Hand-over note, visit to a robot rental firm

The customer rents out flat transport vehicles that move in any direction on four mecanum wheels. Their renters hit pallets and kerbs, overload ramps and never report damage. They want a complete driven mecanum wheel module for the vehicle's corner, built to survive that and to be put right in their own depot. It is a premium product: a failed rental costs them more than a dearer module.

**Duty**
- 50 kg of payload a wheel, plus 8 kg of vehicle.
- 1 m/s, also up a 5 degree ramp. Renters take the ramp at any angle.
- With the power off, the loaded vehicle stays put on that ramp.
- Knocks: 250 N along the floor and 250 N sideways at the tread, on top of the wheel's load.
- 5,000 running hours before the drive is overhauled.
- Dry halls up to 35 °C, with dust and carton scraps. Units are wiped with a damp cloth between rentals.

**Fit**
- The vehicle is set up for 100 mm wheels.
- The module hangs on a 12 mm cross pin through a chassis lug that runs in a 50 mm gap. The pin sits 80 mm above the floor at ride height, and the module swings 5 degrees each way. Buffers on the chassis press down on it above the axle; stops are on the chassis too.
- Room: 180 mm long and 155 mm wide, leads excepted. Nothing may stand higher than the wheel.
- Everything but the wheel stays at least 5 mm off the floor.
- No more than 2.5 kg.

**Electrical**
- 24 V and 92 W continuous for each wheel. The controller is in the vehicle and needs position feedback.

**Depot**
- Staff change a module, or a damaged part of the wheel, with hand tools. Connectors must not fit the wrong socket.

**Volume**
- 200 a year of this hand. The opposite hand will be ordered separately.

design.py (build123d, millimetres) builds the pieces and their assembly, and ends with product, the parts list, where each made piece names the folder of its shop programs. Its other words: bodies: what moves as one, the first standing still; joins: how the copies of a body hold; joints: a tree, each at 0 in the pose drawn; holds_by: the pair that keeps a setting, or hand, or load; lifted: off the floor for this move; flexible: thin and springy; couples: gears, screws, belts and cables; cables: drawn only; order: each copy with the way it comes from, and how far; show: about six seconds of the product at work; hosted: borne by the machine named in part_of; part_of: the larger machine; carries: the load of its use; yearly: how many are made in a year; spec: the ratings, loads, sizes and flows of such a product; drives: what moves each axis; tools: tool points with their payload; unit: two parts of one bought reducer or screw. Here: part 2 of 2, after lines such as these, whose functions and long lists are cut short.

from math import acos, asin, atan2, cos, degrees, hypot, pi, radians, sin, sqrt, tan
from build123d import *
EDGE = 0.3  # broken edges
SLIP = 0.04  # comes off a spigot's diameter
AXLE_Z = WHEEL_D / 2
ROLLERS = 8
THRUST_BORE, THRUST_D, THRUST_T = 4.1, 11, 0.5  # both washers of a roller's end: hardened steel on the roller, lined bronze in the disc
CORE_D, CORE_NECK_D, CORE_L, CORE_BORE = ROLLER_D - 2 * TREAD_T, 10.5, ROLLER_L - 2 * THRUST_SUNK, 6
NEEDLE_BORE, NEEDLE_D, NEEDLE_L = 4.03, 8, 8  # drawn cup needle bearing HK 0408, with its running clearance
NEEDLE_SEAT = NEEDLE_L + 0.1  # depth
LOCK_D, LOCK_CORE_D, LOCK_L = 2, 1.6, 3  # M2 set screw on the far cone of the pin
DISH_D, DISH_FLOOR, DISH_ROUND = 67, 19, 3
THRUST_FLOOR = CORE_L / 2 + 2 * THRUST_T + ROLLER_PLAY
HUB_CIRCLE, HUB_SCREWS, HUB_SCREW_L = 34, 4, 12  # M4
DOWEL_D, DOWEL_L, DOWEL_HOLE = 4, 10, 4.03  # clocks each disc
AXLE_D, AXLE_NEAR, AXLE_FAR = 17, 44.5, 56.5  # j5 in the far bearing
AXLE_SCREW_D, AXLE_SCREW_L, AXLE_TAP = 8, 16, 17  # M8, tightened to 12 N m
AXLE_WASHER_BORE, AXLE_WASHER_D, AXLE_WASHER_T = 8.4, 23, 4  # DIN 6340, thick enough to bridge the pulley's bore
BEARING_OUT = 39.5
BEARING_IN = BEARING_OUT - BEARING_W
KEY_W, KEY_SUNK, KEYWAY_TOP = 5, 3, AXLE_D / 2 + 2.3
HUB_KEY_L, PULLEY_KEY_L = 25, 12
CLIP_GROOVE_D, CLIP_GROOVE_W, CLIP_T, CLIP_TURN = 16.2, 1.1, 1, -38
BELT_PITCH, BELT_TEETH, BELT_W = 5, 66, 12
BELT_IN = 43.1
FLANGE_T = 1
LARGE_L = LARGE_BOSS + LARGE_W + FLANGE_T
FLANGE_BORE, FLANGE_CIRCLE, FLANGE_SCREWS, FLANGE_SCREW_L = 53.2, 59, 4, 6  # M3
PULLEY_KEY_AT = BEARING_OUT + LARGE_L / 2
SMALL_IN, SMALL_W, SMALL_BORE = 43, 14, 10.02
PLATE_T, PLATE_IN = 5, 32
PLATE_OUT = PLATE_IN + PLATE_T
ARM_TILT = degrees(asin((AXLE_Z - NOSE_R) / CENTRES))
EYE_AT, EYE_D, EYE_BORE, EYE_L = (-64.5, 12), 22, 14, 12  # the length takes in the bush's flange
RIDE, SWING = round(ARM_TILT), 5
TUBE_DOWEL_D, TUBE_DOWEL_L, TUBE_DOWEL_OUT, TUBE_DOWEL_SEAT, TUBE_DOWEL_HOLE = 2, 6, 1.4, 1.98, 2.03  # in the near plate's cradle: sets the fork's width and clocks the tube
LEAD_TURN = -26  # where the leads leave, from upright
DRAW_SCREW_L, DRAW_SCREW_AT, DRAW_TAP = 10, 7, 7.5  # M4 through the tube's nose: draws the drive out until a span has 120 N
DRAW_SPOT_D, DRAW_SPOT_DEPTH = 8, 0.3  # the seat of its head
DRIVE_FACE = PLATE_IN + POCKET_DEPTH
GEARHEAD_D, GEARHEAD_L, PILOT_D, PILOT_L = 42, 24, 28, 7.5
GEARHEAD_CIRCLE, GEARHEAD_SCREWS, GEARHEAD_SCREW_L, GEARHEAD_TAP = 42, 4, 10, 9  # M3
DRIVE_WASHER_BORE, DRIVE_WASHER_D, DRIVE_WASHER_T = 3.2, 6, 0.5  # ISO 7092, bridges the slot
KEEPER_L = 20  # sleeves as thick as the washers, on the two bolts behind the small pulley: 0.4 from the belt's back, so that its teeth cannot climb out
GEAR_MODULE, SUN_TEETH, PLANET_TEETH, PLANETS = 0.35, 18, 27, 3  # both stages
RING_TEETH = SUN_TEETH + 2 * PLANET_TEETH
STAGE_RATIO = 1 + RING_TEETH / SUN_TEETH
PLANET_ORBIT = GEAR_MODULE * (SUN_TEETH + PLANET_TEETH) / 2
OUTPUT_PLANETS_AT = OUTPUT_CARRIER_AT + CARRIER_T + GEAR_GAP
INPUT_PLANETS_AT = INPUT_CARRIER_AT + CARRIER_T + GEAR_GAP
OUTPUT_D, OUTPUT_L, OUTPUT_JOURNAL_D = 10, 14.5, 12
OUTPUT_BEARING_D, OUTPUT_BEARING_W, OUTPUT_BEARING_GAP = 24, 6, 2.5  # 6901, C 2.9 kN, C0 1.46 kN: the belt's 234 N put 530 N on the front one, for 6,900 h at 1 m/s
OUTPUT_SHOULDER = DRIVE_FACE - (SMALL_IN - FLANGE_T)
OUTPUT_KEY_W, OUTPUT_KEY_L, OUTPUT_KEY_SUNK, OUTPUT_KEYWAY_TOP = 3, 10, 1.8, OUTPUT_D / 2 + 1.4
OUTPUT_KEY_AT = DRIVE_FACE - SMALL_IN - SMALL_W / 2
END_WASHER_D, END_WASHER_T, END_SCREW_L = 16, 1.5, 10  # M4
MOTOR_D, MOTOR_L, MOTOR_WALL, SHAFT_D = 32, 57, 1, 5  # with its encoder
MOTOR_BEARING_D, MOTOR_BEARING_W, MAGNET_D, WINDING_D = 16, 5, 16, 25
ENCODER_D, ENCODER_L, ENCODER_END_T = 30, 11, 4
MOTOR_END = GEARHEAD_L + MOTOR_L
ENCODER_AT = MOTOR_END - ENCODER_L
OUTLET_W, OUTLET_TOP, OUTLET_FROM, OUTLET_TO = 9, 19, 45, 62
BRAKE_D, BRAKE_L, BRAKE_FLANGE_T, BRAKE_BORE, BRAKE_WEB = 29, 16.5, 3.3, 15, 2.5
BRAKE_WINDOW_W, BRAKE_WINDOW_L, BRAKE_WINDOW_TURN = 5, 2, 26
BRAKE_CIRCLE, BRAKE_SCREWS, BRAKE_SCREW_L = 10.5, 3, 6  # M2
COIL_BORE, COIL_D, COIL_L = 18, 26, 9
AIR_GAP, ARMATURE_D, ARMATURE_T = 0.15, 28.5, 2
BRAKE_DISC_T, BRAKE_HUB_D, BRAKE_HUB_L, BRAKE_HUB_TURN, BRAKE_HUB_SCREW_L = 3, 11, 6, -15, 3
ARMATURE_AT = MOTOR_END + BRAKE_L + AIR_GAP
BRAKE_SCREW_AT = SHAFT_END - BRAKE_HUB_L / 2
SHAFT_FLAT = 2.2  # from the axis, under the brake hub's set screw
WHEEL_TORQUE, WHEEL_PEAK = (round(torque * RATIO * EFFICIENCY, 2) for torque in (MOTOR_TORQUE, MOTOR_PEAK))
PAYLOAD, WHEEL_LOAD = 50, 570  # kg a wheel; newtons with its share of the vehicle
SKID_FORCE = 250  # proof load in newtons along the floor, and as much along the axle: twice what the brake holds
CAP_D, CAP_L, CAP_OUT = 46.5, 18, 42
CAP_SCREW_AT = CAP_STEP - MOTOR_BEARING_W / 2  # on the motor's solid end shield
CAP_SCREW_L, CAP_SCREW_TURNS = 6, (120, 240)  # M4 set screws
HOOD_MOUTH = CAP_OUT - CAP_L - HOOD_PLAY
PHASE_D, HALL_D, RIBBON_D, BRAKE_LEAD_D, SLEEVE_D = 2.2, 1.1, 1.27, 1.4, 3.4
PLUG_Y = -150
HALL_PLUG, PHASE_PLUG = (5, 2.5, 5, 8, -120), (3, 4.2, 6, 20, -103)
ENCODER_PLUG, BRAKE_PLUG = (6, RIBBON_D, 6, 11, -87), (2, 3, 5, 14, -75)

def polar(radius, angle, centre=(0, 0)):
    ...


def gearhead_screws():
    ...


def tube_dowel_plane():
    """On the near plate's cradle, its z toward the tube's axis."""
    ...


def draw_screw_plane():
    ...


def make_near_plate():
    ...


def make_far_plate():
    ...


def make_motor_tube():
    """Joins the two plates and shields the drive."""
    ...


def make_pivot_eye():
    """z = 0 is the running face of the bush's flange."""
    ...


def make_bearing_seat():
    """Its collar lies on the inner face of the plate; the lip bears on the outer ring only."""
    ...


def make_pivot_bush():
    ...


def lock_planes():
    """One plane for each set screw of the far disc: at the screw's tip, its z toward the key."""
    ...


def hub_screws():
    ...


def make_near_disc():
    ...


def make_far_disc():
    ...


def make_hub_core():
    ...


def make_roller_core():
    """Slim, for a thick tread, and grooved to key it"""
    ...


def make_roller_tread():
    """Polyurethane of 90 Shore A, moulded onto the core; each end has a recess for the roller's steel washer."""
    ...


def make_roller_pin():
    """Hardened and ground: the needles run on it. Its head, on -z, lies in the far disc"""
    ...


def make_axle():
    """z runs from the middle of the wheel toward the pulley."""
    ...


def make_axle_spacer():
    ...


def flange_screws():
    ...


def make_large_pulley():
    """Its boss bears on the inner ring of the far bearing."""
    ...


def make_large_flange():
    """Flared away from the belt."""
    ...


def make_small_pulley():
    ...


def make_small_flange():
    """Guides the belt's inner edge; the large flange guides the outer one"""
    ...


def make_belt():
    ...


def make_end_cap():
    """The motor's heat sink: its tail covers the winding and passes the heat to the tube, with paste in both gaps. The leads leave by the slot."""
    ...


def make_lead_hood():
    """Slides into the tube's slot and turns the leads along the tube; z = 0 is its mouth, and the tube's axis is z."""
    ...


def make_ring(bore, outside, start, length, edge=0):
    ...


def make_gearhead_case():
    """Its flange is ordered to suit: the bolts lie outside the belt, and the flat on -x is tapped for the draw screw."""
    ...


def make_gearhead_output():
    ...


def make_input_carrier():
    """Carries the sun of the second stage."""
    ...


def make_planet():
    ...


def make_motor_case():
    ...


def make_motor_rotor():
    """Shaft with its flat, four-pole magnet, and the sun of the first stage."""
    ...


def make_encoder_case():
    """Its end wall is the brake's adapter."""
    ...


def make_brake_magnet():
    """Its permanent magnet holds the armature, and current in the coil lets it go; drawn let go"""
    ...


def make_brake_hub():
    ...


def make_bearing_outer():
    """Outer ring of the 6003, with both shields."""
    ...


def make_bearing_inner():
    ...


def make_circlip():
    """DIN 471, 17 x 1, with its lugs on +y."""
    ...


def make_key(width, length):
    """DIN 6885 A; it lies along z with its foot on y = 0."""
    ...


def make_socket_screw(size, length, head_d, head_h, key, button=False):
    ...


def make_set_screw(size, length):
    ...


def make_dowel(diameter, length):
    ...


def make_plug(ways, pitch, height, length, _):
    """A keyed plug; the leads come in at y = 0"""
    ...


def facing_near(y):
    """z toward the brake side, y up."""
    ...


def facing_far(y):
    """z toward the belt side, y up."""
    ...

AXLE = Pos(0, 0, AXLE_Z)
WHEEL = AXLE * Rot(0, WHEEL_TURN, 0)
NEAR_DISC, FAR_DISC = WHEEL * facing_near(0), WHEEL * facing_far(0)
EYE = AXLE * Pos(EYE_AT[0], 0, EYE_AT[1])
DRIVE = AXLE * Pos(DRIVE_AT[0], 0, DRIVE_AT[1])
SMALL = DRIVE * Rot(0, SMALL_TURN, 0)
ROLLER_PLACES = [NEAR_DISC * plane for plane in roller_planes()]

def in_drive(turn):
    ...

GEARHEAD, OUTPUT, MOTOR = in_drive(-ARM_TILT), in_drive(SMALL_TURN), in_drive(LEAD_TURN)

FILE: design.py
BRAKE, BRAKE_HUB = in_drive(BRAKE_WINDOW_TURN), in_drive(BRAKE_HUB_TURN)
NEAR_PLATE, TUBE = AXLE * facing_near(-PLATE_IN), DRIVE * Rot(0, LEAD_TURN, 0) * facing_near(PLATE_IN)
TUBE_DOWEL, DRAW_SCREW = NEAR_PLATE * tube_dowel_plane(), TUBE * draw_screw_plane()
CAP = DRIVE * Rot(0, LEAD_TURN, 0) * facing_near(CAP_L - CAP_OUT)
CAP_SCREW_PLACES = [CAP * Rot(0, 0, turn) * Pos(0, MOTOR_D / 2 + CAP_SCREW_L, CAP_SCREW_AT) * Rot(-90, 0, 0) for turn in CAP_SCREW_TURNS]
BOLT_PLACES = [AXLE * Pos(x, 0, z) * Rot(0, -ARM_TILT, 0) * facing_far(PLATE_OUT) for x, z in gearhead_screws()]
LOCK_PLACES = [FAR_DISC * plane * Pos(0, 0, LOCK_L) for plane in lock_planes()]
PLANET_PLACES = [OUTPUT * Pos(*polar(PLANET_ORBIT, 360 / PLANETS * k), height) for height in (OUTPUT_PLANETS_AT, INPUT_PLANETS_AT) for k in range(PLANETS)]

if __name__ == "__main__":
    eye, seat, bush = make_pivot_eye(), make_bearing_seat(), make_pivot_bush()
    core, tread, pin = make_roller_core(), make_roller_tread(), make_roller_pin()
    needle = make_ring(NEEDLE_BORE, NEEDLE_D, 0, NEEDLE_L, EDGE)
    thrust, roller_washer = (make_ring(THRUST_BORE, THRUST_D, 0, THRUST_T) for _ in range(2))
    outer, inner, dowel, planet = make_bearing_outer(), make_bearing_inner(), make_dowel(DOWEL_D, DOWEL_L), make_planet()
    hub_screw = make_socket_screw(4, HUB_SCREW_L, 7, 4, 3)
    flange_screw = make_socket_screw(3, FLANGE_SCREW_L, 5.7, 1.65, 2, button=True)
    brake_screw = make_socket_screw(2, BRAKE_SCREW_L, 3.8, 2, 1.5)
    drive_bolt, drive_washer = make_socket_screw(3, GEARHEAD_SCREW_L, 5.5, 3, 2.5), make_ring(DRIVE_WASHER_BORE, DRIVE_WASHER_D, 0, DRIVE_WASHER_T)
    keeper_bolt, keeper = make_socket_screw(3, GEARHEAD_SCREW_L + KEEPER_L, 5.5, 3, 2.5), make_ring(DRIVE_WASHER_BORE, DRIVE_WASHER_D, 0, KEEPER_L)
    lock_screw, cap_screw = make_set_screw(LOCK_D, LOCK_L), make_set_screw(4, CAP_SCREW_L)
    output_bearing = make_ring(OUTPUT_JOURNAL_D, OUTPUT_BEARING_D, 0, OUTPUT_BEARING_W, 0.2)
    motor_bearing = make_ring(SHAFT_D, MOTOR_BEARING_D, 0, MOTOR_BEARING_W, EDGE)
    stator_at, stator_l = GEARHEAD_L + MOTOR_BEARING_W + 1, ENCODER_AT - GEARHEAD_L - 2 * MOTOR_BEARING_W - 5
    ends = [place * turn for place in ROLLER_PLACES for turn in (Rot(0, 0, 0), Rot(180, 0, 0))]
    sides = (facing_near(0), facing_far(0))
    assembly = Compound(children=[
        NEAR_PLATE * make_near_plate(),  # Near plate-1
        AXLE * facing_near(PLATE_OUT) * make_far_plate(),  # Far plate-1
        TUBE * make_motor_tube(),  # Motor tube-1
        TUBE_DOWEL * Pos(0, 0, TUBE_DOWEL_OUT - TUBE_DOWEL_L) * make_dowel(TUBE_DOWEL_D, TUBE_DOWEL_L),  # Tube dowel-1
        *[EYE * side * Pos(0, 0, PLATE_OUT - EYE_L) * eye for side in sides],  # Pivot eye
        *[EYE * side * Pos(0, 0, PLATE_OUT - EYE_L) * bush for side in sides],  # Pivot bush
        *[AXLE * side * Pos(0, 0, PLATE_IN) * seat for side in sides],  # Bearing seat
        *[AXLE * side * Pos(0, 0, BEARING_IN) * outer for side in sides],  # Bearing outer ring
        *[AXLE * side * Pos(0, 0, BEARING_IN) * inner for side in sides],  # Bearing inner ring
        FAR_DISC * make_axle(),  # Axle-1
        FAR_DISC * Pos(0, 0, DISH_FLOOR) * make_axle_spacer(),  # Axle spacer-1
        AXLE * Rot(0, CLIP_TURN, 0) * facing_near(-BEARING_OUT) * make_circlip(),  # Circlip-1
        FAR_DISC * Pos(0, 0, BEARING_OUT + LARGE_L) * make_ring(AXLE_WASHER_BORE, AXLE_WASHER_D, 0, AXLE_WASHER_T),  # Axle washer-1
        FAR_DISC * Pos(0, 0, BEARING_OUT + LARGE_L + AXLE_WASHER_T) * make_socket_screw(AXLE_SCREW_D, AXLE_SCREW_L, 14, 4.4, 5, button=True),  # Axle screw-1
        FAR_DISC * Pos(0, AXLE_D / 2 - KEY_SUNK, 0) * make_key(KEY_W, HUB_KEY_L),  # Hub key-1
        FAR_DISC * Pos(0, AXLE_D / 2 - KEY_SUNK, PULLEY_KEY_AT) * make_key(KEY_W, PULLEY_KEY_L),  # Pulley key-1
        NEAR_DISC * make_hub_core(),  # Hub core-1
        NEAR_DISC * make_near_disc(),  # Near disc-1
        FAR_DISC * make_far_disc(),  # Far disc-1
        *[disc * Pos(0, HUB_CIRCLE / 2, DISH_FLOOR - DOWEL_L) * dowel for disc in (NEAR_DISC, FAR_DISC)],  # Dowel
        *[disc * Pos(*at, DISH_FLOOR) * hub_screw for disc in (NEAR_DISC, FAR_DISC) for at in hub_screws()],  # Hub screw
        *[place * core for place in ROLLER_PLACES],  # Roller core
        *[place * tread for place in ROLLER_PLACES],  # Roller tread
        *[place * pin for place in ROLLER_PLACES],  # Roller pin
        *[end * Pos(0, 0, CORE_L / 2 - NEEDLE_SEAT) * needle for end in ends],  # Needle bearing
        *[end * Pos(0, 0, CORE_L / 2) * roller_washer for end in ends],  # Roller washer
        *[end * Pos(0, 0, THRUST_FLOOR - THRUST_T) * thrust for end in ends],  # Thrust washer
        *[place * lock_screw for place in LOCK_PLACES],  # Pin lock screw
        FAR_DISC * Pos(0, 0, BEARING_OUT) * make_large_pulley(),  # Large pulley-1
        FAR_DISC * Pos(0, 0, BEARING_OUT + LARGE_L - FLANGE_T) * make_large_flange(),  # Large flange-1
        *[FAR_DISC * Pos(*at, BEARING_OUT + LARGE_L) * flange_screw for at in flange_screws()],  # Flange screw
        AXLE * Rot(0, -ARM_TILT, 0) * facing_near(BELT_IN + BELT_W) * make_belt(),  # Belt-1
        SMALL * facing_far(SMALL_IN) * make_small_pulley(),  # Small pulley-1
        SMALL * facing_far(SMALL_IN - FLANGE_T) * make_small_flange(),  # Small flange-1
        OUTPUT * Pos(0, OUTPUT_D / 2 - OUTPUT_KEY_SUNK, OUTPUT_KEY_AT) * make_key(OUTPUT_KEY_W, OUTPUT_KEY_L),  # Output key-1
        SMALL * facing_far(SMALL_IN + SMALL_W) * make_ring(4.3, END_WASHER_D, 0, END_WASHER_T),  # End washer-1
        SMALL * facing_far(SMALL_IN + SMALL_W + END_WASHER_T) * make_socket_screw(4, END_SCREW_L, 7.6, 2.2, 2.5, button=True),  # End screw-1
        *[place * drive_washer for place in BOLT_PLACES],  # Drive washer
        *[place * Pos(0, 0, DRIVE_WASHER_T) * drive_bolt for place in BOLT_PLACES[::3]],  # Drive bolt
        *[place * Pos(0, 0, DRIVE_WASHER_T) * keeper for place in BOLT_PLACES[1:3]],  # Belt keeper
        *[place * Pos(0, 0, DRIVE_WASHER_T + KEEPER_L) * keeper_bolt for place in BOLT_PLACES[1:3]],  # Keeper bolt
        DRAW_SCREW * Pos(0, 0, -DRAW_SPOT_DEPTH) * make_socket_screw(4, DRAW_SCREW_L, 7.6, 2.2, 2.5, button=True),  # Draw screw-1
        GEARHEAD * make_gearhead_case(),  # Gearhead case-1
        *[GEARHEAD * Pos(0, 0, (OUTPUT_BEARING_W + OUTPUT_BEARING_GAP) * k - PILOT_L) * output_bearing for k in range(2)],  # Gearhead bearing
        OUTPUT * make_gearhead_output(),  # Gearhead output-1
        OUTPUT * make_input_carrier(),  # Gearhead carrier-1
        *[place * planet for place in PLANET_PLACES],  # Planet
        MOTOR * make_motor_case(),  # Motor case-1
        MOTOR * make_ring(WINDING_D, MOTOR_D - 2 * MOTOR_WALL, stator_at, stator_l),  # Motor stator-1
        MOTOR * make_ring(MAGNET_D + 1, WINDING_D, stator_at, stator_l),  # Motor winding-1
        MOTOR * make_ring(MAGNET_D - 4, MOTOR_D - 2 * MOTOR_WALL, stator_at + stator_l + 1, 1),  # Hall board-1
        *[MOTOR * Pos(0, 0, at) * motor_bearing for at in (GEARHEAD_L, ENCODER_AT - MOTOR_BEARING_W)],  # Motor bearing
        BRAKE_HUB * make_motor_rotor(),  # Motor rotor-1
        BRAKE * make_encoder_case(),  # Encoder case-1
        BRAKE * make_ring(SHAFT_D - SLIP, MAGNET_D, ENCODER_AT + 1, 2),  # Encoder magnet-1
        BRAKE * make_ring(SHAFT_D + 2, ENCODER_D - 4, ENCODER_AT + 4, 1),  # Encoder board-1
        BRAKE * make_brake_magnet(),  # Brake magnet-1
        BRAKE * make_ring(COIL_BORE, COIL_D, MOTOR_END + BRAKE_L - COIL_L - 1, COIL_L),  # Brake coil-1
        *[BRAKE * Pos(*polar(BRAKE_CIRCLE / 2, 360 / BRAKE_SCREWS * k), MOTOR_END + BRAKE_WEB) * brake_screw for k in range(BRAKE_SCREWS)],  # Brake screw
        BRAKE_HUB * make_ring(BRAKE_BORE, ARMATURE_D, ARMATURE_AT, ARMATURE_T),  # Brake armature-1
        BRAKE_HUB * make_brake_hub(),  # Brake hub-1
        BRAKE_HUB * Pos(0, SHAFT_FLAT + BRAKE_HUB_SCREW_L, BRAKE_SCREW_AT) * Rot(-90, 0, 0) * make_set_screw(3, BRAKE_HUB_SCREW_L),  # Brake hub screw-1
        CAP * make_end_cap(),  # End cap-1
        *[place * cap_screw for place in CAP_SCREW_PLACES],  # Cap set screw
        DRIVE * Rot(0, LEAD_TURN, 0) * facing_near(-HOOD_MOUTH) * make_lead_hood(),  # Lead hood-1
        Pos(PHASE_PLUG[4], PLUG_Y, 0) * make_plug(*PHASE_PLUG),  # Phase plug-1
        Pos(HALL_PLUG[4], PLUG_Y, 0) * make_plug(*HALL_PLUG),  # Hall plug-1
        Pos(ENCODER_PLUG[4], PLUG_Y, 0) * make_plug(*ENCODER_PLUG),  # Encoder plug-1
        Pos(BRAKE_PLUG[4], PLUG_Y, 0) * make_plug(*BRAKE_PLUG),  # Brake plug-1
    ])


def copies(name, count, first=1, step=1):
    return [f"{name}-{first + step * k}" for k in range(count)]


def point(place, x=0, y=0, z=0):
    return list((place * Pos(x, y, z)).position)


def way(place, x=0, y=0, z=1):
    return list((place * Pos(x, y, z)).position - place.position)


def lead(d, colour, start, loose, plug, contact):
    """A lead from its fixed first points, through the air, into a contact of its plug."""
    ways, pitch, height, _, x = plug
    end = (x + pitch * (contact - (ways - 1) / 2), PLUG_Y, height / 2)
    spots = [Vector(*at) for at in (start[-1][0], *loose, end)]
    free = [["arm", list(here), list(((after - here).normalized() + (here - before).normalized()).normalized())] for before, here, after in zip(spots, spots[1:], spots[2:])]
    return {"d": d, "finish": f"{colour} plastic", "through": [*(["arm", at, heading] for at, heading in start), *free, ["chassis", list(end), [0, -1, 0]]]}


def motor_lead(d, across, height, along):
    """Up from the motor's outlet, round inside the hood, and out of its mouth."""
    up, out, bend = way(MOTOR, 0, 1, 0), way(MOTOR), 3.1 * d
    return [(point(MOTOR, across, OUTLET_TOP, along), up), (point(MOTOR, across, height - bend, along), up), (point(MOTOR, across, height, along + bend), out), (point(MOTOR, across, height, DRIVE_FACE + HOOD_MOUTH + 1), out)]


def ribbon_core(k):
    across = RIBBON_D * (k - 2.5)
    start = [(point(MOTOR, across, ENCODER_D / 2, ENCODER_AT + 2), way(MOTOR, 0, 1, 0)), (point(MOTOR, across, CAP_D / 2 - 1, ENCODER_AT + 2), way(MOTOR, 0, 1, 0)),
             (point(MOTOR, across, CAP_D / 2 + 3.5, ENCODER_AT + 7), way(MOTOR))]
    loose = [(x + across * cos(radians(twist)), y, z + across * sin(radians(twist))) for x, y, z, twist in ((-96, -64, 48, 30), (-101, -79, 43, 15), (-102, -95, 35, 5), (-98, -110, 24, 0))]
    return lead(RIBBON_D - 0.05, "#9c2f3c" if k == 5 else "#b4b0aa", start, loose, ENCODER_PLUG, k)


SLEEVE = [([-86.5, -51, 38.6], [-0.5, 0.4, 0.75]), ([-91.5, -47.5, 45], [-0.7, -0.2, 0.68])]
GEARMOTOR = "brushless gearmotor 24 V 76 W: motor 32 x 57, 73 mNm at 10,000 rpm, with Hall sensors, thermistor and encoder 4096, on planetary gearbox 42 mm, 25:1, reinforced output for 400 N radial"
BRAKE_BODY = "power-off brake 24 V 3 W, 0.12 N m, 29 mm: magnet body"
BRAKE_ROTOR = "armature with flange hub, bore 5, for power-off brake 0.12 N m"
STAINLESS = {"material": "stainless steel 304", "finish": "stainless steel"}
ALUMINIUM = {"material": "aluminium 6061-T6", "finish": "aluminium"}
ACROSS, NEAR, FAR = [0, 1, 0], [0, -1, 0], [0, 1, 0]
DRIVE_UNIT = ["Gearhead case-1", *copies("Gearhead bearing", 2), "Gearhead output-1", "Gearhead carrier-1", *copies("Planet", 2 * PLANETS), "Motor case-1", "Motor stator-1", "Motor winding-1",
              "Hall board-1", *copies("Motor bearing", 2), "Motor rotor-1", "Encoder case-1", "Encoder magnet-1", "Encoder board-1"]


def tapped(size, pitch, start, end):
    return {"male": False, "d": size, "pitch": pitch, "from": list(start), "to": list(end)}


def roller_steps(k):
    return {"group": f"roller {k + 1}", "steps": [
        {"put": [f"Roller core-{k + 1}"]},
        {"put": [f"Roller tread-{k + 1}"], "from": way(ROLLER_PLACES[k]), "travel": 55},  # injection moulded round the core
        {"put": [f"Needle bearing-{2 * k + 1}"], "from": way(ROLLER_PLACES[k]), "travel": 15},
        {"put": [f"Needle bearing-{2 * k + 2}"], "from": way(ROLLER_PLACES[k], z=-1), "travel": 15},
        {"put": [f"Roller washer-{2 * k + 1}"], "from": way(ROLLER_PLACES[k]), "travel": 5},
        {"put": [f"Roller washer-{2 * k + 2}"], "from": way(ROLLER_PLACES[k], z=-1), "travel": 5}]}


def disc_steps(name, side):
    """A disc gets its thrust washers; side is 1 for the near one and -1 for the far one."""
    washers = copies("Thrust washer", ROLLERS, 1 if side > 0 else 2, 2)
    return {"group": name.lower(), "steps": [{"put": [f"{name}-1"]}, *[{"put": [washer], "from": way(place, z=-side), "travel": 30} for washer, place in zip(washers, ROLLER_PLACES)]]}


product = {
    "name": "Mecanum wheel drive module",
    "yearly": 200,
    "part_of": "autonomous transport vehicle",
    "pieces": {
        "Near plate": {"folder": "near_plate", **STAINLESS},
        "Far plate": {"folder": "far_plate", **STAINLESS},
        "Motor tube": {"folder": "motor_tube", **STAINLESS},
        "Pivot eye": {"folder": "pivot_eye", **STAINLESS},
        "Bearing seat": {"folder": "bearing_seat", **STAINLESS},
        "Axle": {"folder": "axle", "material": "stainless steel 303", "finish": "stainless steel"},
        "Axle spacer": {"folder": "axle_spacer", "material": "stainless steel 303", "finish": "stainless steel"},
        "Hub core": {"folder": "hub_core", **ALUMINIUM},
        "Near disc": {"folder": "near_disc", **ALUMINIUM},
        "Far disc": {"folder": "far_disc", **ALUMINIUM},
        "Roller core": {"folder": "roller_core", **ALUMINIUM},
        "Roller tread": {"folder": "roller_tread", "material": "TPU", "finish": "#a9625a rubber"},
        "Roller pin": {"folder": "roller_pin", "material": "bearing steel 100Cr6", "finish": "steel"},
        "Large pulley": {"folder": "large_pulley", **ALUMINIUM},
        "Large flange": {"folder": "large_flange", "material": "galvanised steel DX51D", "finish": "zinc steel"},
        "Small pulley": {"folder": "small_pulley", **ALUMINIUM},
        "Small flange": {"folder": "small_flange", "material": "galvanised steel DX51D", "finish": "zinc steel"},
        "End cap": {"folder": "end_cap", **ALUMINIUM},
        "Lead hood": {"folder": "lead_hood", "material": "ASA", "finish": "black plastic"},
        "Pivot bush": {"bought": "wrapped flanged bush 12 x 14 x 12, flange 20 x 1, PTFE-lined", "material": "bronze", "finish": "#77767a paint", "grams": 5},
        "Bearing outer ring": {"bought": "BEARING 6003", "grams": 27},  # 39 g a bearing
        "Bearing inner ring": {"bought": "BEARING 6003", "grams": 12},
        "Circlip": {"bought": "circlip DIN 471 17 x 1", "material": "spring steel", "finish": "steel", "grams": 0.8, "flexible": True},
        "Hub key": {"bought": "parallel key DIN 6885 A 5 x 5 x 25", "material": "steel C45", "finish": "steel", "grams": 4.7},
        "Pulley key": {"bought": "parallel key DIN 6885 A 5 x 5 x 12", "material": "steel C45", "finish": "steel", "grams": 2.1},
        "Output key": {"bought": "parallel key DIN 6885 A 3 x 3 x 10", "material": "steel C45", "finish": "steel", "grams": 0.7},
        "Needle bearing": {"bought": "drawn cup needle bearing HK 0408, 4 x 8 x 8", "material": "bearing steel 100Cr6", "finish": "steel", "grams": 1.6},
        # The pair runs dry on 82 mm2: 154 N of thrust, going sideways at 1 m/s, make a pv of 1.4 of the 1.8 that the lining bears for good, and only while that roller is on the floor
        "Thrust washer": {"bought": "bronze thrust washer 4.1 x 11 x 0.5, PTFE-lined", "material": "phosphor bronze", "finish": "brass", "grams": 0.4},
        # Turns with the roller, and closes the needle bearing but for a gap of 0.05 round the pin, which its grease seals
        "Roller washer": {"bought": "hardened stainless shim washer 4.1 x 11 x 0.5", "material": "stainless steel 420", "finish": "stainless steel", "grams": 0.3},
        "Belt": {"bought": "timing belt 12 AT5-330, polyurethane with steel cords", "material": "TPU", "finish": "#a3a585 plastic", "grams": 13},
        "Dowel": {"bought": "ISO2338 4x10"},
        "Tube dowel": {"bought": "ISO2338 2x6", "material": "stainless steel 304", "finish": "stainless steel"},
        "Axle washer": {"bought": "hardened clamping washer DIN 6340, 8.4 x 23 x 4, 350 HV", "material": "steel", "finish": "blackened steel", "grams": 11},
        "Axle screw": {"bought": "ISO7380 M8x16"},
        "Hub screw": {"bought": "ISO4762 M4x12"},
        "Pin lock screw": {"bought": "ISO4026 M2x3"},
        "Flange screw": {"bought": "ISO7380 M3x6"},
        "End washer": {"bought": "wide washer 4.3 x 16 x 1.5", "material": "stainless steel 304", "finish": "stainless steel", "grams": 2.2},
        "End screw": {"bought": "ISO7380 M4x10"},
        "Drive washer": {"bought": "small washer ISO 7092, 3.2 x 6 x 0.5, 300 HV", "material": "steel", "finish": "zinc steel", "grams": 0.08},
        "Drive bolt": {"bought": "ISO4762 M3x10"},
        "Belt keeper": {"bought": "spacer sleeve 3.2 x 6 x 20", "material": "stainless steel 303", "finish": "stainless steel", "grams": 3.2},
        "Keeper bolt": {"bought": "ISO4762 M3x30"},
        "Draw screw": {"bought": "ISO7380 M4x10"},
        "Brake screw": {"bought": "ISO4762 M2x6"},
        "Brake hub screw": {"bought": "ISO4026 M3x3", "finish": "blackened steel"},
        "Cap set screw": {"bought": "ISO4026 M4x6"},
        "Gearhead case": {"bought": GEARMOTOR, "material": "stainless steel", "finish": "stainless steel", "grams": 130,
                          "threads": [*[tapped(3, 0.5, (*at, 0), (*at, GEARHEAD_TAP)) for at in (polar(GEARHEAD_CIRCLE / 2, 360 / GEARHEAD_SCREWS * (k + 0.5)) for k in range(GEARHEAD_SCREWS))],
                                      tapped(4, 0.7, (-GEARHEAD_D / 2, 0, DRAW_SCREW_AT), (DRAW_TAP - GEARHEAD_D / 2, 0, DRAW_SCREW_AT))]},
        "Gearhead bearing": {"bought": GEARMOTOR, "material": "steel", "finish": "steel", "grams": 10},
        "Gearhead output": {"bought": GEARMOTOR, "material": "steel", "finish": "steel", "grams": 30,
                            "threads": [tapped(4, 0.7, (0, 0, OUTPUT_SHOULDER - OUTPUT_L), (0, 0, OUTPUT_SHOULDER - OUTPUT_L + END_SCREW_L))]},
        "Gearhead carrier": {"bought": GEARMOTOR, "material": "steel", "finish": "steel", "grams": 10},
        "Planet": {"bought": GEARMOTOR, "material": "steel", "finish": "blackened steel", "grams": 2.4},
        "Motor case": {"bought": GEARMOTOR, "material": "steel", "finish": "blackened steel", "grams": 50},
        "Motor stator": {"bought": GEARMOTOR, "material": "steel", "finish": "steel", "grams": 50},
        "Motor winding": {"bought": GEARMOTOR, "material": "copper", "finish": "copper", "grams": 45},
        "Hall board": {"bought": GEARMOTOR, "material": "FR4", "finish": "green plastic", "grams": 1.5},
        "Motor bearing": {"bought": GEARMOTOR, "material": "steel", "finish": "steel", "grams": 5},
        "Motor rotor": {"bought": GEARMOTOR, "material": "steel", "finish": "steel", "grams": 58},
        "Encoder case": {"bought": GEARMOTOR, "material": "aluminium", "finish": "black plastic", "grams": 10,
                         "threads": [tapped(2, 0.4, (*at, MOTOR_END), (*at, MOTOR_END - ENCODER_END_T)) for at in (polar(BRAKE_CIRCLE / 2, 360 / BRAKE_SCREWS * k) for k in range(BRAKE_SCREWS))]},
        "Encoder magnet": {"bought": GEARMOTOR, "material": "steel", "finish": "blackened steel", "grams": 2},
        "Encoder board": {"bought": GEARMOTOR, "material": "FR4", "finish": "green plastic", "grams": 1.5},
        "Brake magnet": {"bought": BRAKE_BODY, "material": "steel", "finish": "zinc steel", "grams": 36},
        "Brake coil": {"bought": BRAKE_BODY, "material": "copper", "finish": "copper", "grams": 12},
        "Brake armature": {"bought": BRAKE_ROTOR, "material": "steel", "finish": "#6f6252 paint", "grams": 7},
        "Brake hub": {"bought": BRAKE_ROTOR, "material": "aluminium", "finish": "aluminium", "grams": 6,
                      "threads": [tapped(3, 0.5, (0, BRAKE_HUB_D / 2, BRAKE_SCREW_AT), (0, SHAFT_D / 2, BRAKE_SCREW_AT))]},
        "Phase plug": {"bought": "keyed plug, 3 ways, 4.2 mm pitch, 9 A", "material": "PA6", "finish": "white plastic", "grams": 2},
        "Hall plug": {"bought": "keyed plug, 5 ways, 2.5 mm pitch, 3 A", "material": "PA6", "finish": "white plastic", "grams": 0.6},
        "Encoder plug": {"bought": "keyed ribbon plug, 6 ways, 1.27 mm pitch, 1 A", "material": "PA6", "finish": "black plastic", "grams": 0.8},
        "Brake plug": {"bought": "keyed plug, 2 ways, 3 mm pitch, 5 A", "material": "PA6", "finish": "black plastic", "grams": 0.7},
    },
    "bodies": {
        "chassis": ["Phase plug-1", "Hall plug-1", "Encoder plug-1", "Brake plug-1"],
        "arm": ["Near plate-1", "Far plate-1", "Motor tube-1", "Tube dowel-1", *copies("Pivot eye", 2), *copies("Pivot bush", 2), *copies("Bearing seat", 2), *copies("Bearing outer ring", 2), "Belt-1",
                *copies("Drive washer", GEARHEAD_SCREWS), *copies("Drive bolt", 2), *copies("Belt keeper", 2), *copies("Keeper bolt", 2), "Draw screw-1", "Gearhead case-1", *copies("Gearhead bearing", 2), "Motor case-1", "Motor stator-1", "Motor winding-1", "Hall board-1", *copies("Motor bearing", 2),
                "Encoder case-1", "Encoder board-1", "Brake magnet-1", "Brake coil-1", *copies("Brake screw", BRAKE_SCREWS), "End cap-1", *copies("Cap set screw", 2), "Lead hood-1"],
        "wheel": ["Axle-1", *copies("Bearing inner ring", 2), "Axle spacer-1", "Circlip-1", "Axle washer-1", "Axle screw-1", "Hub key-1", "Pulley key-1", "Hub core-1", "Near disc-1", "Far disc-1", *copies("Dowel", 2),
                  *copies("Hub screw", 2 * HUB_SCREWS), *copies("Roller pin", ROLLERS), *copies("Thrust washer", 2 * ROLLERS), *copies("Pin lock screw", ROLLERS),
                  "Large pulley-1", "Large flange-1", *copies("Flange screw", FLANGE_SCREWS)],
        "output": ["Gearhead output-1", "Small pulley-1", "Small flange-1", "Output key-1", "End washer-1", "End screw-1"],
        "carrier": ["Gearhead carrier-1"],
        "rotor": ["Motor rotor-1", "Encoder magnet-1", "Brake armature-1", "Brake hub-1", "Brake hub screw-1"],
        **{f"planet {k + 1}": [f"Planet-{k + 1}"] for k in range(2 * PLANETS)},
        **{f"roller {k + 1}": [f"Roller core-{k + 1}", f"Roller tread-{k + 1}", *copies("Needle bearing", 2, 2 * k + 1), *copies("Roller washer", 2, 2 * k + 1)] for k in range(ROLLERS)},
    },
    "joins": [
        # Every screw goes in with medium threadlocker. The welds are TIG, dressed on the outer faces.
        ["Motor tube-1", "Near plate-1", "weld"], ["Motor tube-1", "Far plate-1", "weld"],
        ["Pivot eye-1", "Near plate-1", "weld"], ["Pivot eye-2", "Far plate-1", "weld"],
        ["Bearing seat-1", "Near plate-1", "weld"], ["Bearing seat-2", "Far plate-1", "weld"],
        *[[f"Pivot bush-{k}", f"Pivot eye-{k}", "press"] for k in (1, 2)],
        ["Tube dowel-1", "Near plate-1", "press"], ["Bearing inner ring-1", "Axle-1", "press"],
        *[[f"Dowel-{k}", "Hub core-1", "press"] for k in (1, 2)],
        *[[f"Roller tread-{k + 1}", f"Roller core-{k + 1}", "overmould"] for k in range(ROLLERS)],
        *[[f"Needle bearing-{k + 1}", f"Roller core-{k // 2 + 1}", "press"] for k in range(2 * ROLLERS)],
        *[[pin, disc, "press"] for pin in copies("Roller pin", ROLLERS) for disc in ("Near disc-1", "Far disc-1")],
        # The washers are bonded in their recesses, so that none is loose when the wheel is built
        *[[f"Roller washer-{k + 1}", f"Roller core-{k // 2 + 1}", "glue"] for k in range(2 * ROLLERS)],
        *[[f"Thrust washer-{k + 1}", "Far disc-1" if k % 2 else "Near disc-1", "glue"] for k in range(2 * ROLLERS)],
    ],
    "joints": [
        {"name": "swing", "type": "hinge", "on": "chassis", "moves": "arm", "at": point(EYE), "axis": ACROSS, "range": [RIDE - SWING, RIDE + SWING], "hosted": True, "lifted": True, "holds_by": "load"},
        {"name": "wheel", "type": "hinge", "on": "arm", "moves": "wheel", "at": point(AXLE), "axis": ACROSS},
        *[{"name": body, "type": "hinge", "on": "arm", "moves": body, "at": point(DRIVE), "axis": ACROSS} for body in ("output", "carrier", "rotor")],
        *[{"name": f"planet {k + 1}", "type": "hinge", "on": "output" if k < PLANETS else "carrier", "moves": f"planet {k + 1}", "at": point(place), "axis": ACROSS} for k, place in enumerate(PLANET_PLACES)],
        *[{"name": f"roller {k + 1}", "type": "hinge", "on": "wheel", "moves": f"roller {k + 1}", "at": point(place), "axis": way(place)} for k, place in enumerate(ROLLER_PLACES)],
    ],
    "couples": [
        {"follows": "output", "drive": "wheel", "between": ["Small pulley-1", "Large pulley-1"], "belt": "Belt-1"},
        {"follows": "carrier", "drive": "output", "ratio": STAGE_RATIO, "between": ["Gearhead carrier-1", "Gearhead output-1"], "unit": True},
        {"follows": "rotor", "drive": "carrier", "ratio": STAGE_RATIO, "between": ["Motor rotor-1", "Gearhead carrier-1"], "unit": True},
        *[{"follows": f"planet {k + 1}", "drive": "output" if k < PLANETS else "carrier", "ratio": -RING_TEETH / PLANET_TEETH,
           "between": [f"Planet-{k + 1}", "Gearhead output-1" if k < PLANETS else "Gearhead carrier-1"], "unit": True} for k in range(2 * PLANETS)],
    ],
    # 52.4 to 1 gives 3.25 N m rated and 6.68 peak; 1 m/s is 191 rpm at the wheel and 10,000 rpm at the motor. Payload, vehicle and rolling loss ask 0.6 N m on the level,
    # 3.1 on the 5 degree ramp and 4.5 to speed up on it at 0.5 m/s2. Taken diagonally, on two wheels, the ramp asks 4.4 and 6.4, for the seconds that it lasts.
    # The brake holds 6.3 N m at the wheel and stops it with 7.4 at most: 211 N in the belt, so its slack span keeps 14 of its 120 N. Nine AT5 teeth in mesh bear 380 N, and the proof load is 357.
    # At rated torque the motor loses 12 W and the brake 3, and cap, tube and plates keep the motor's case about 55 K above the room; on the level it is half of that.
    "drives": [{"joint": "wheel", "by": ["Motor stator-1", "Motor rotor-1"], "rated": WHEEL_TORQUE, "peak": WHEEL_PEAK, "speed": round(degrees(1000 / AXLE_Z)), "brake": True}],
    # Battery, fuse, controller, stop button and the harness clamp are in the vehicle. Its stop circuit slows the wheel, then cuts the phases and the brake's supply.
    #   24 V from the controller's bridge, 3.7 A rated, 7.5 A peak: motor phases, brown, orange and yellow, 0.75 mm2, phase plug
    #   5 V from the controller, 20 mA: Hall sensors, red and black; their signals green, blue and grey; Hall plug
    #   5 V from the controller, 25 mA: encoder, with ground, A, B and index in the ribbon; its sixth core is the motor's thermistor, by which the controller limits the current; encoder plug
    #   24 V from the controller's brake output, with its suppressor, 0.13 A: brake coil, red and blue; brake plug
    "cables": [
        lead(PHASE_D, "#d2602c", motor_lead(PHASE_D, -2.3, 28.2, 49), [(-96, -45, 53.5), (-103.5, -63, 50.5), (-107, -83, 45), (-108.5, -100, 37), (-107, -115, 27)], PHASE_PLUG, 0),
        lead(PHASE_D, "#5c3320", motor_lead(PHASE_D, 0, 28.2, 49), [(-93.5, -46, 52.5), (-100.5, -63, 49.5), (-106, -82, 47.5), (-106.5, -98, 39.5), (-104.6, -114, 27)], PHASE_PLUG, 1),
        lead(PHASE_D, "#e0b030", motor_lead(PHASE_D, 2.3, 28.2, 49), [(-93.5, -45, 55), (-101.5, -62, 52.5), (-104, -80, 48), (-104.5, -97, 40), (-102.3, -113, 27.5)], PHASE_PLUG, 2),
        lead(HALL_D, "#2f5fa8", motor_lead(HALL_D, -3.6, 26.4, 53), [(-105, -43, 53), (-115, -61, 52), (-122, -77, 47), (-119, -99, 39), (-112, -117, 25)], HALL_PLUG, 0),
        lead(HALL_D, "#77777c", motor_lead(HALL_D, -2.4, 26.4, 53), [(-100, -47, 53), (-108, -63, 52), (-114, -82, 47), (-114, -100, 39), (-111, -116, 24.5)], HALL_PLUG, 1),
        lead(HALL_D, "#2f7a3c", motor_lead(HALL_D, -1.2, 26.4, 53), [(-98, -47, 51), (-105.5, -65, 50.5), (-110, -82, 47), (-112, -98, 39), (-110, -115, 24)], HALL_PLUG, 2),
        lead(HALL_D, "#b8392e", motor_lead(HALL_D, 0, 26.4, 53), [(-100, -45, 50.5), (-106, -60, 49), (-107, -78, 44), (-107.5, -96, 36), (-107, -112, 22.5)], HALL_PLUG, 3),
        lead(HALL_D, "black", motor_lead(HALL_D, 1.2, 26.4, 53), [(-91.5, -47, 54.5), (-97, -62, 52), (-102, -80, 46.5), (-104.5, -94, 38.5), (-104, -111, 23)], HALL_PLUG, 4),
        *[ribbon_core(k) for k in range(6)],
        {"d": SLEEVE_D, "finish": "black rubber", "through": [["arm", at, heading] for at, heading in SLEEVE]},
        lead(BRAKE_LEAD_D, "#c0283a", [([-91.3, -47.6, 45.6], [-0.6, -0.5, 0.6])], [(-93.6, -56, 46), (-97, -69, 42), (-99, -81, 37), (-100.5, -93, 30), (-96, -108, 19)], BRAKE_PLUG, 0),
        lead(BRAKE_LEAD_D, "#3a4f9a", [([-91.7, -47.9, 44.4], [-0.6, -0.6, 0.5])], [(-93.2, -56, 44.5), (-96, -69, 40.8), (-98, -81, 35.8), (-100, -93, 28.5), (-95, -107.5, 17.8)], BRAKE_PLUG, 1),
    ],
    "order": [
        {"put": ["Far plate-1"]},
        {"put": ["Bearing seat-2", "Pivot eye-2"], "from": NEAR, "travel": 20},
        {"put": ["Motor tube-1"], "from": NEAR, "travel": 20},
        {"group": "near side", "steps": [{"put": ["Near plate-1"]}, {"put": ["Tube dowel-1"], "from": way(TUBE_DOWEL), "travel": 10}, {"put": ["Bearing seat-1", "Pivot eye-1"], "from": FAR, "travel": 20}]},
        # Welded in a jig: one mandrel through both seats and one through both eyes, each with a spacer between the plates. Seats and eyes are machined afterwards.
        {"put": ["@near side"], "from": way(TUBE_DOWEL, z=-1), "travel": 35},
        {"put": ["Pivot bush-1"], "from": FAR, "travel": 20},
        {"put": ["Pivot bush-2"], "from": NEAR, "travel": 20},
        *[roller_steps(k) for k in range(ROLLERS)],
        disc_steps("Near disc", 1),
        disc_steps("Far disc", -1),

        {"group": "wheel", "steps": [
            {"put": ["Hub core-1"]},
            {"put": ["Dowel-1"], "from": NEAR, "travel": 15},
            {"put": ["Dowel-2"], "from": FAR, "travel": 15},
            {"put": ["@far disc"], "from": FAR, "travel": 15},
            {"put": copies("Hub screw", HUB_SCREWS, HUB_SCREWS + 1), "from": FAR, "travel": 25},
            # As each roller goes in, its pin is started through far disc and roller, and carries it; the pins are pressed home once the near disc is on
            *[{"put": [f"@roller {k + 1}"], "from": way(place), "travel": 65} for k, place in enumerate(ROLLER_PLACES)],
            {"put": ["@near disc"], "from": NEAR, "travel": 20},
            {"put": copies("Hub screw", HUB_SCREWS), "from": NEAR, "travel": 25},
            *[{"put": [f"Roller pin-{k + 1}"], "from": way(place, z=-1), "travel": 80} for k, place in enumerate(ROLLER_PLACES)],
            *[{"put": [f"Pin lock screw-{k + 1}"], "from": way(place), "travel": 15} for k, place in enumerate(LOCK_PLACES)]]},
        {"put": ["@wheel"], "from": [1, 0, 0], "travel": 100},
        {"group": "axle", "steps": [
            {"put": ["Axle-1"]},
            {"put": ["Bearing outer ring-1", "Bearing inner ring-1"], "from": NEAR, "travel": 20},
            {"put": ["Circlip-1"], "from": NEAR, "travel": 10},
            {"put": ["Hub key-1"], "from": way(WHEEL), "travel": 10}]},
        {"put": ["@axle"], "from": NEAR, "travel": 100},
        {"put": ["Axle spacer-1"], "from": FAR, "travel": 45},
        {"put": ["Bearing outer ring-2", "Bearing inner ring-2"], "from": FAR, "travel": 35},
        {"group": "drive", "steps": [
            {"put": DRIVE_UNIT},
            {"put": ["End cap-1"], "from": NEAR, "travel": 60},
            *[{"put": [f"Cap set screw-{k + 1}"], "from": way(place), "travel": 12} for k, place in enumerate(CAP_SCREW_PLACES)],
            {"put": ["Brake magnet-1", "Brake coil-1"], "from": NEAR, "travel": 35},
            {"put": copies("Brake screw", BRAKE_SCREWS), "from": NEAR, "travel": 35},
            {"put": ["Brake armature-1", "Brake hub-1"], "from": NEAR, "travel": 15},
            {"put": ["Brake hub screw-1"], "from": way(BRAKE_HUB, 0, 1, 0), "travel": 15},
            {"put": ["Lead hood-1"], "from": way(MOTOR, 0, 1, 0), "travel": 20}]},  # over the leads, and it rides in on them
        {"put": ["@drive"], "from": NEAR, "travel": 100},
        {"put": ["Draw screw-1"], "from": way(DRAW_SCREW), "travel": 15},
        {"put": ["Small flange-1"], "from": FAR, "travel": 20},
        {"put": ["Output key-1"], "from": way(SMALL), "travel": 20},
        {"put": ["Small pulley-1"], "from": FAR, "travel": 20},
        {"put": ["End washer-1"], "from": FAR, "travel": 10},
        {"put": ["End screw-1"], "from": FAR, "travel": 15},
        {"put": ["Pulley key-1"], "from": way(WHEEL), "travel": 20},
        {"put": ["Large pulley-1"], "from": FAR, "travel": 25},
        {"put": ["Axle washer-1"], "from": FAR, "travel": 10},
        {"put": ["Axle screw-1"], "from": FAR, "travel": 20},
        {"put": ["Belt-1"], "from": FAR, "travel": 25},
        # The bolts go in snug, the draw screw tensions the belt, and the bolts are tightened
        {"put": copies("Drive washer", GEARHEAD_SCREWS), "from": FAR, "travel": 30},
        {"put": copies("Drive bolt", 2), "from": FAR, "travel": 40},
        {"put": copies("Belt keeper", 2), "from": FAR, "travel": 30},
        {"put": copies("Keeper bolt", 2), "from": FAR, "travel": 40},
        {"put": ["Large flange-1"], "from": FAR, "travel": 10},
        {"put": copies("Flange screw", FLANGE_SCREWS), "from": FAR, "travel": 15},
        {"put": ["Phase plug-1", "Hall plug-1", "Encoder plug-1", "Brake plug-1"], "from": NEAR, "travel": 20},  # they come on the leads
    ],
    "show": [
        {"move": {"swing": RIDE}, "seconds": 0.02},
        {"move": {"wheel": 360}, "seconds": 2, "steady": True},
        {"move": {"wheel": 0, **{f"roller {k + 1}": 1080 for k in range(ROLLERS)}}, "seconds": 2},
        {"move": {"swing": RIDE - SWING, "wheel": 90}, "seconds": 0.7},
        {"move": {"swing": RIDE + SWING, "wheel": 210}, "seconds": 1},
        {"move": {"swing": RIDE, "wheel": 300}, "seconds": 0.7},
    ],
    "tools": [{"on": "Pivot eye-1", "at": point(EYE), "payload_kg": PAYLOAD}],  # both eyes share it
    "carries": [{"on": copies("Pivot bush", 2), "newtons": WHEEL_LOAD}],
    "spec": {"grams": 2000, "volts": 24, "watts": 92,
             "loads": [{"joint": "wheel", "newton_metres": SKID_FORCE * AXLE_Z / 1000},
                       {"on": "Roller tread-1", "newtons": WHEEL_LOAD, "way": way(WHEEL, z=-1), "at": point(WHEEL, z=AXLE_Z)},
                       {"on": "Roller tread-1", "newtons": SKID_FORCE, "way": ACROSS, "at": point(WHEEL, z=AXLE_Z)}]},
}
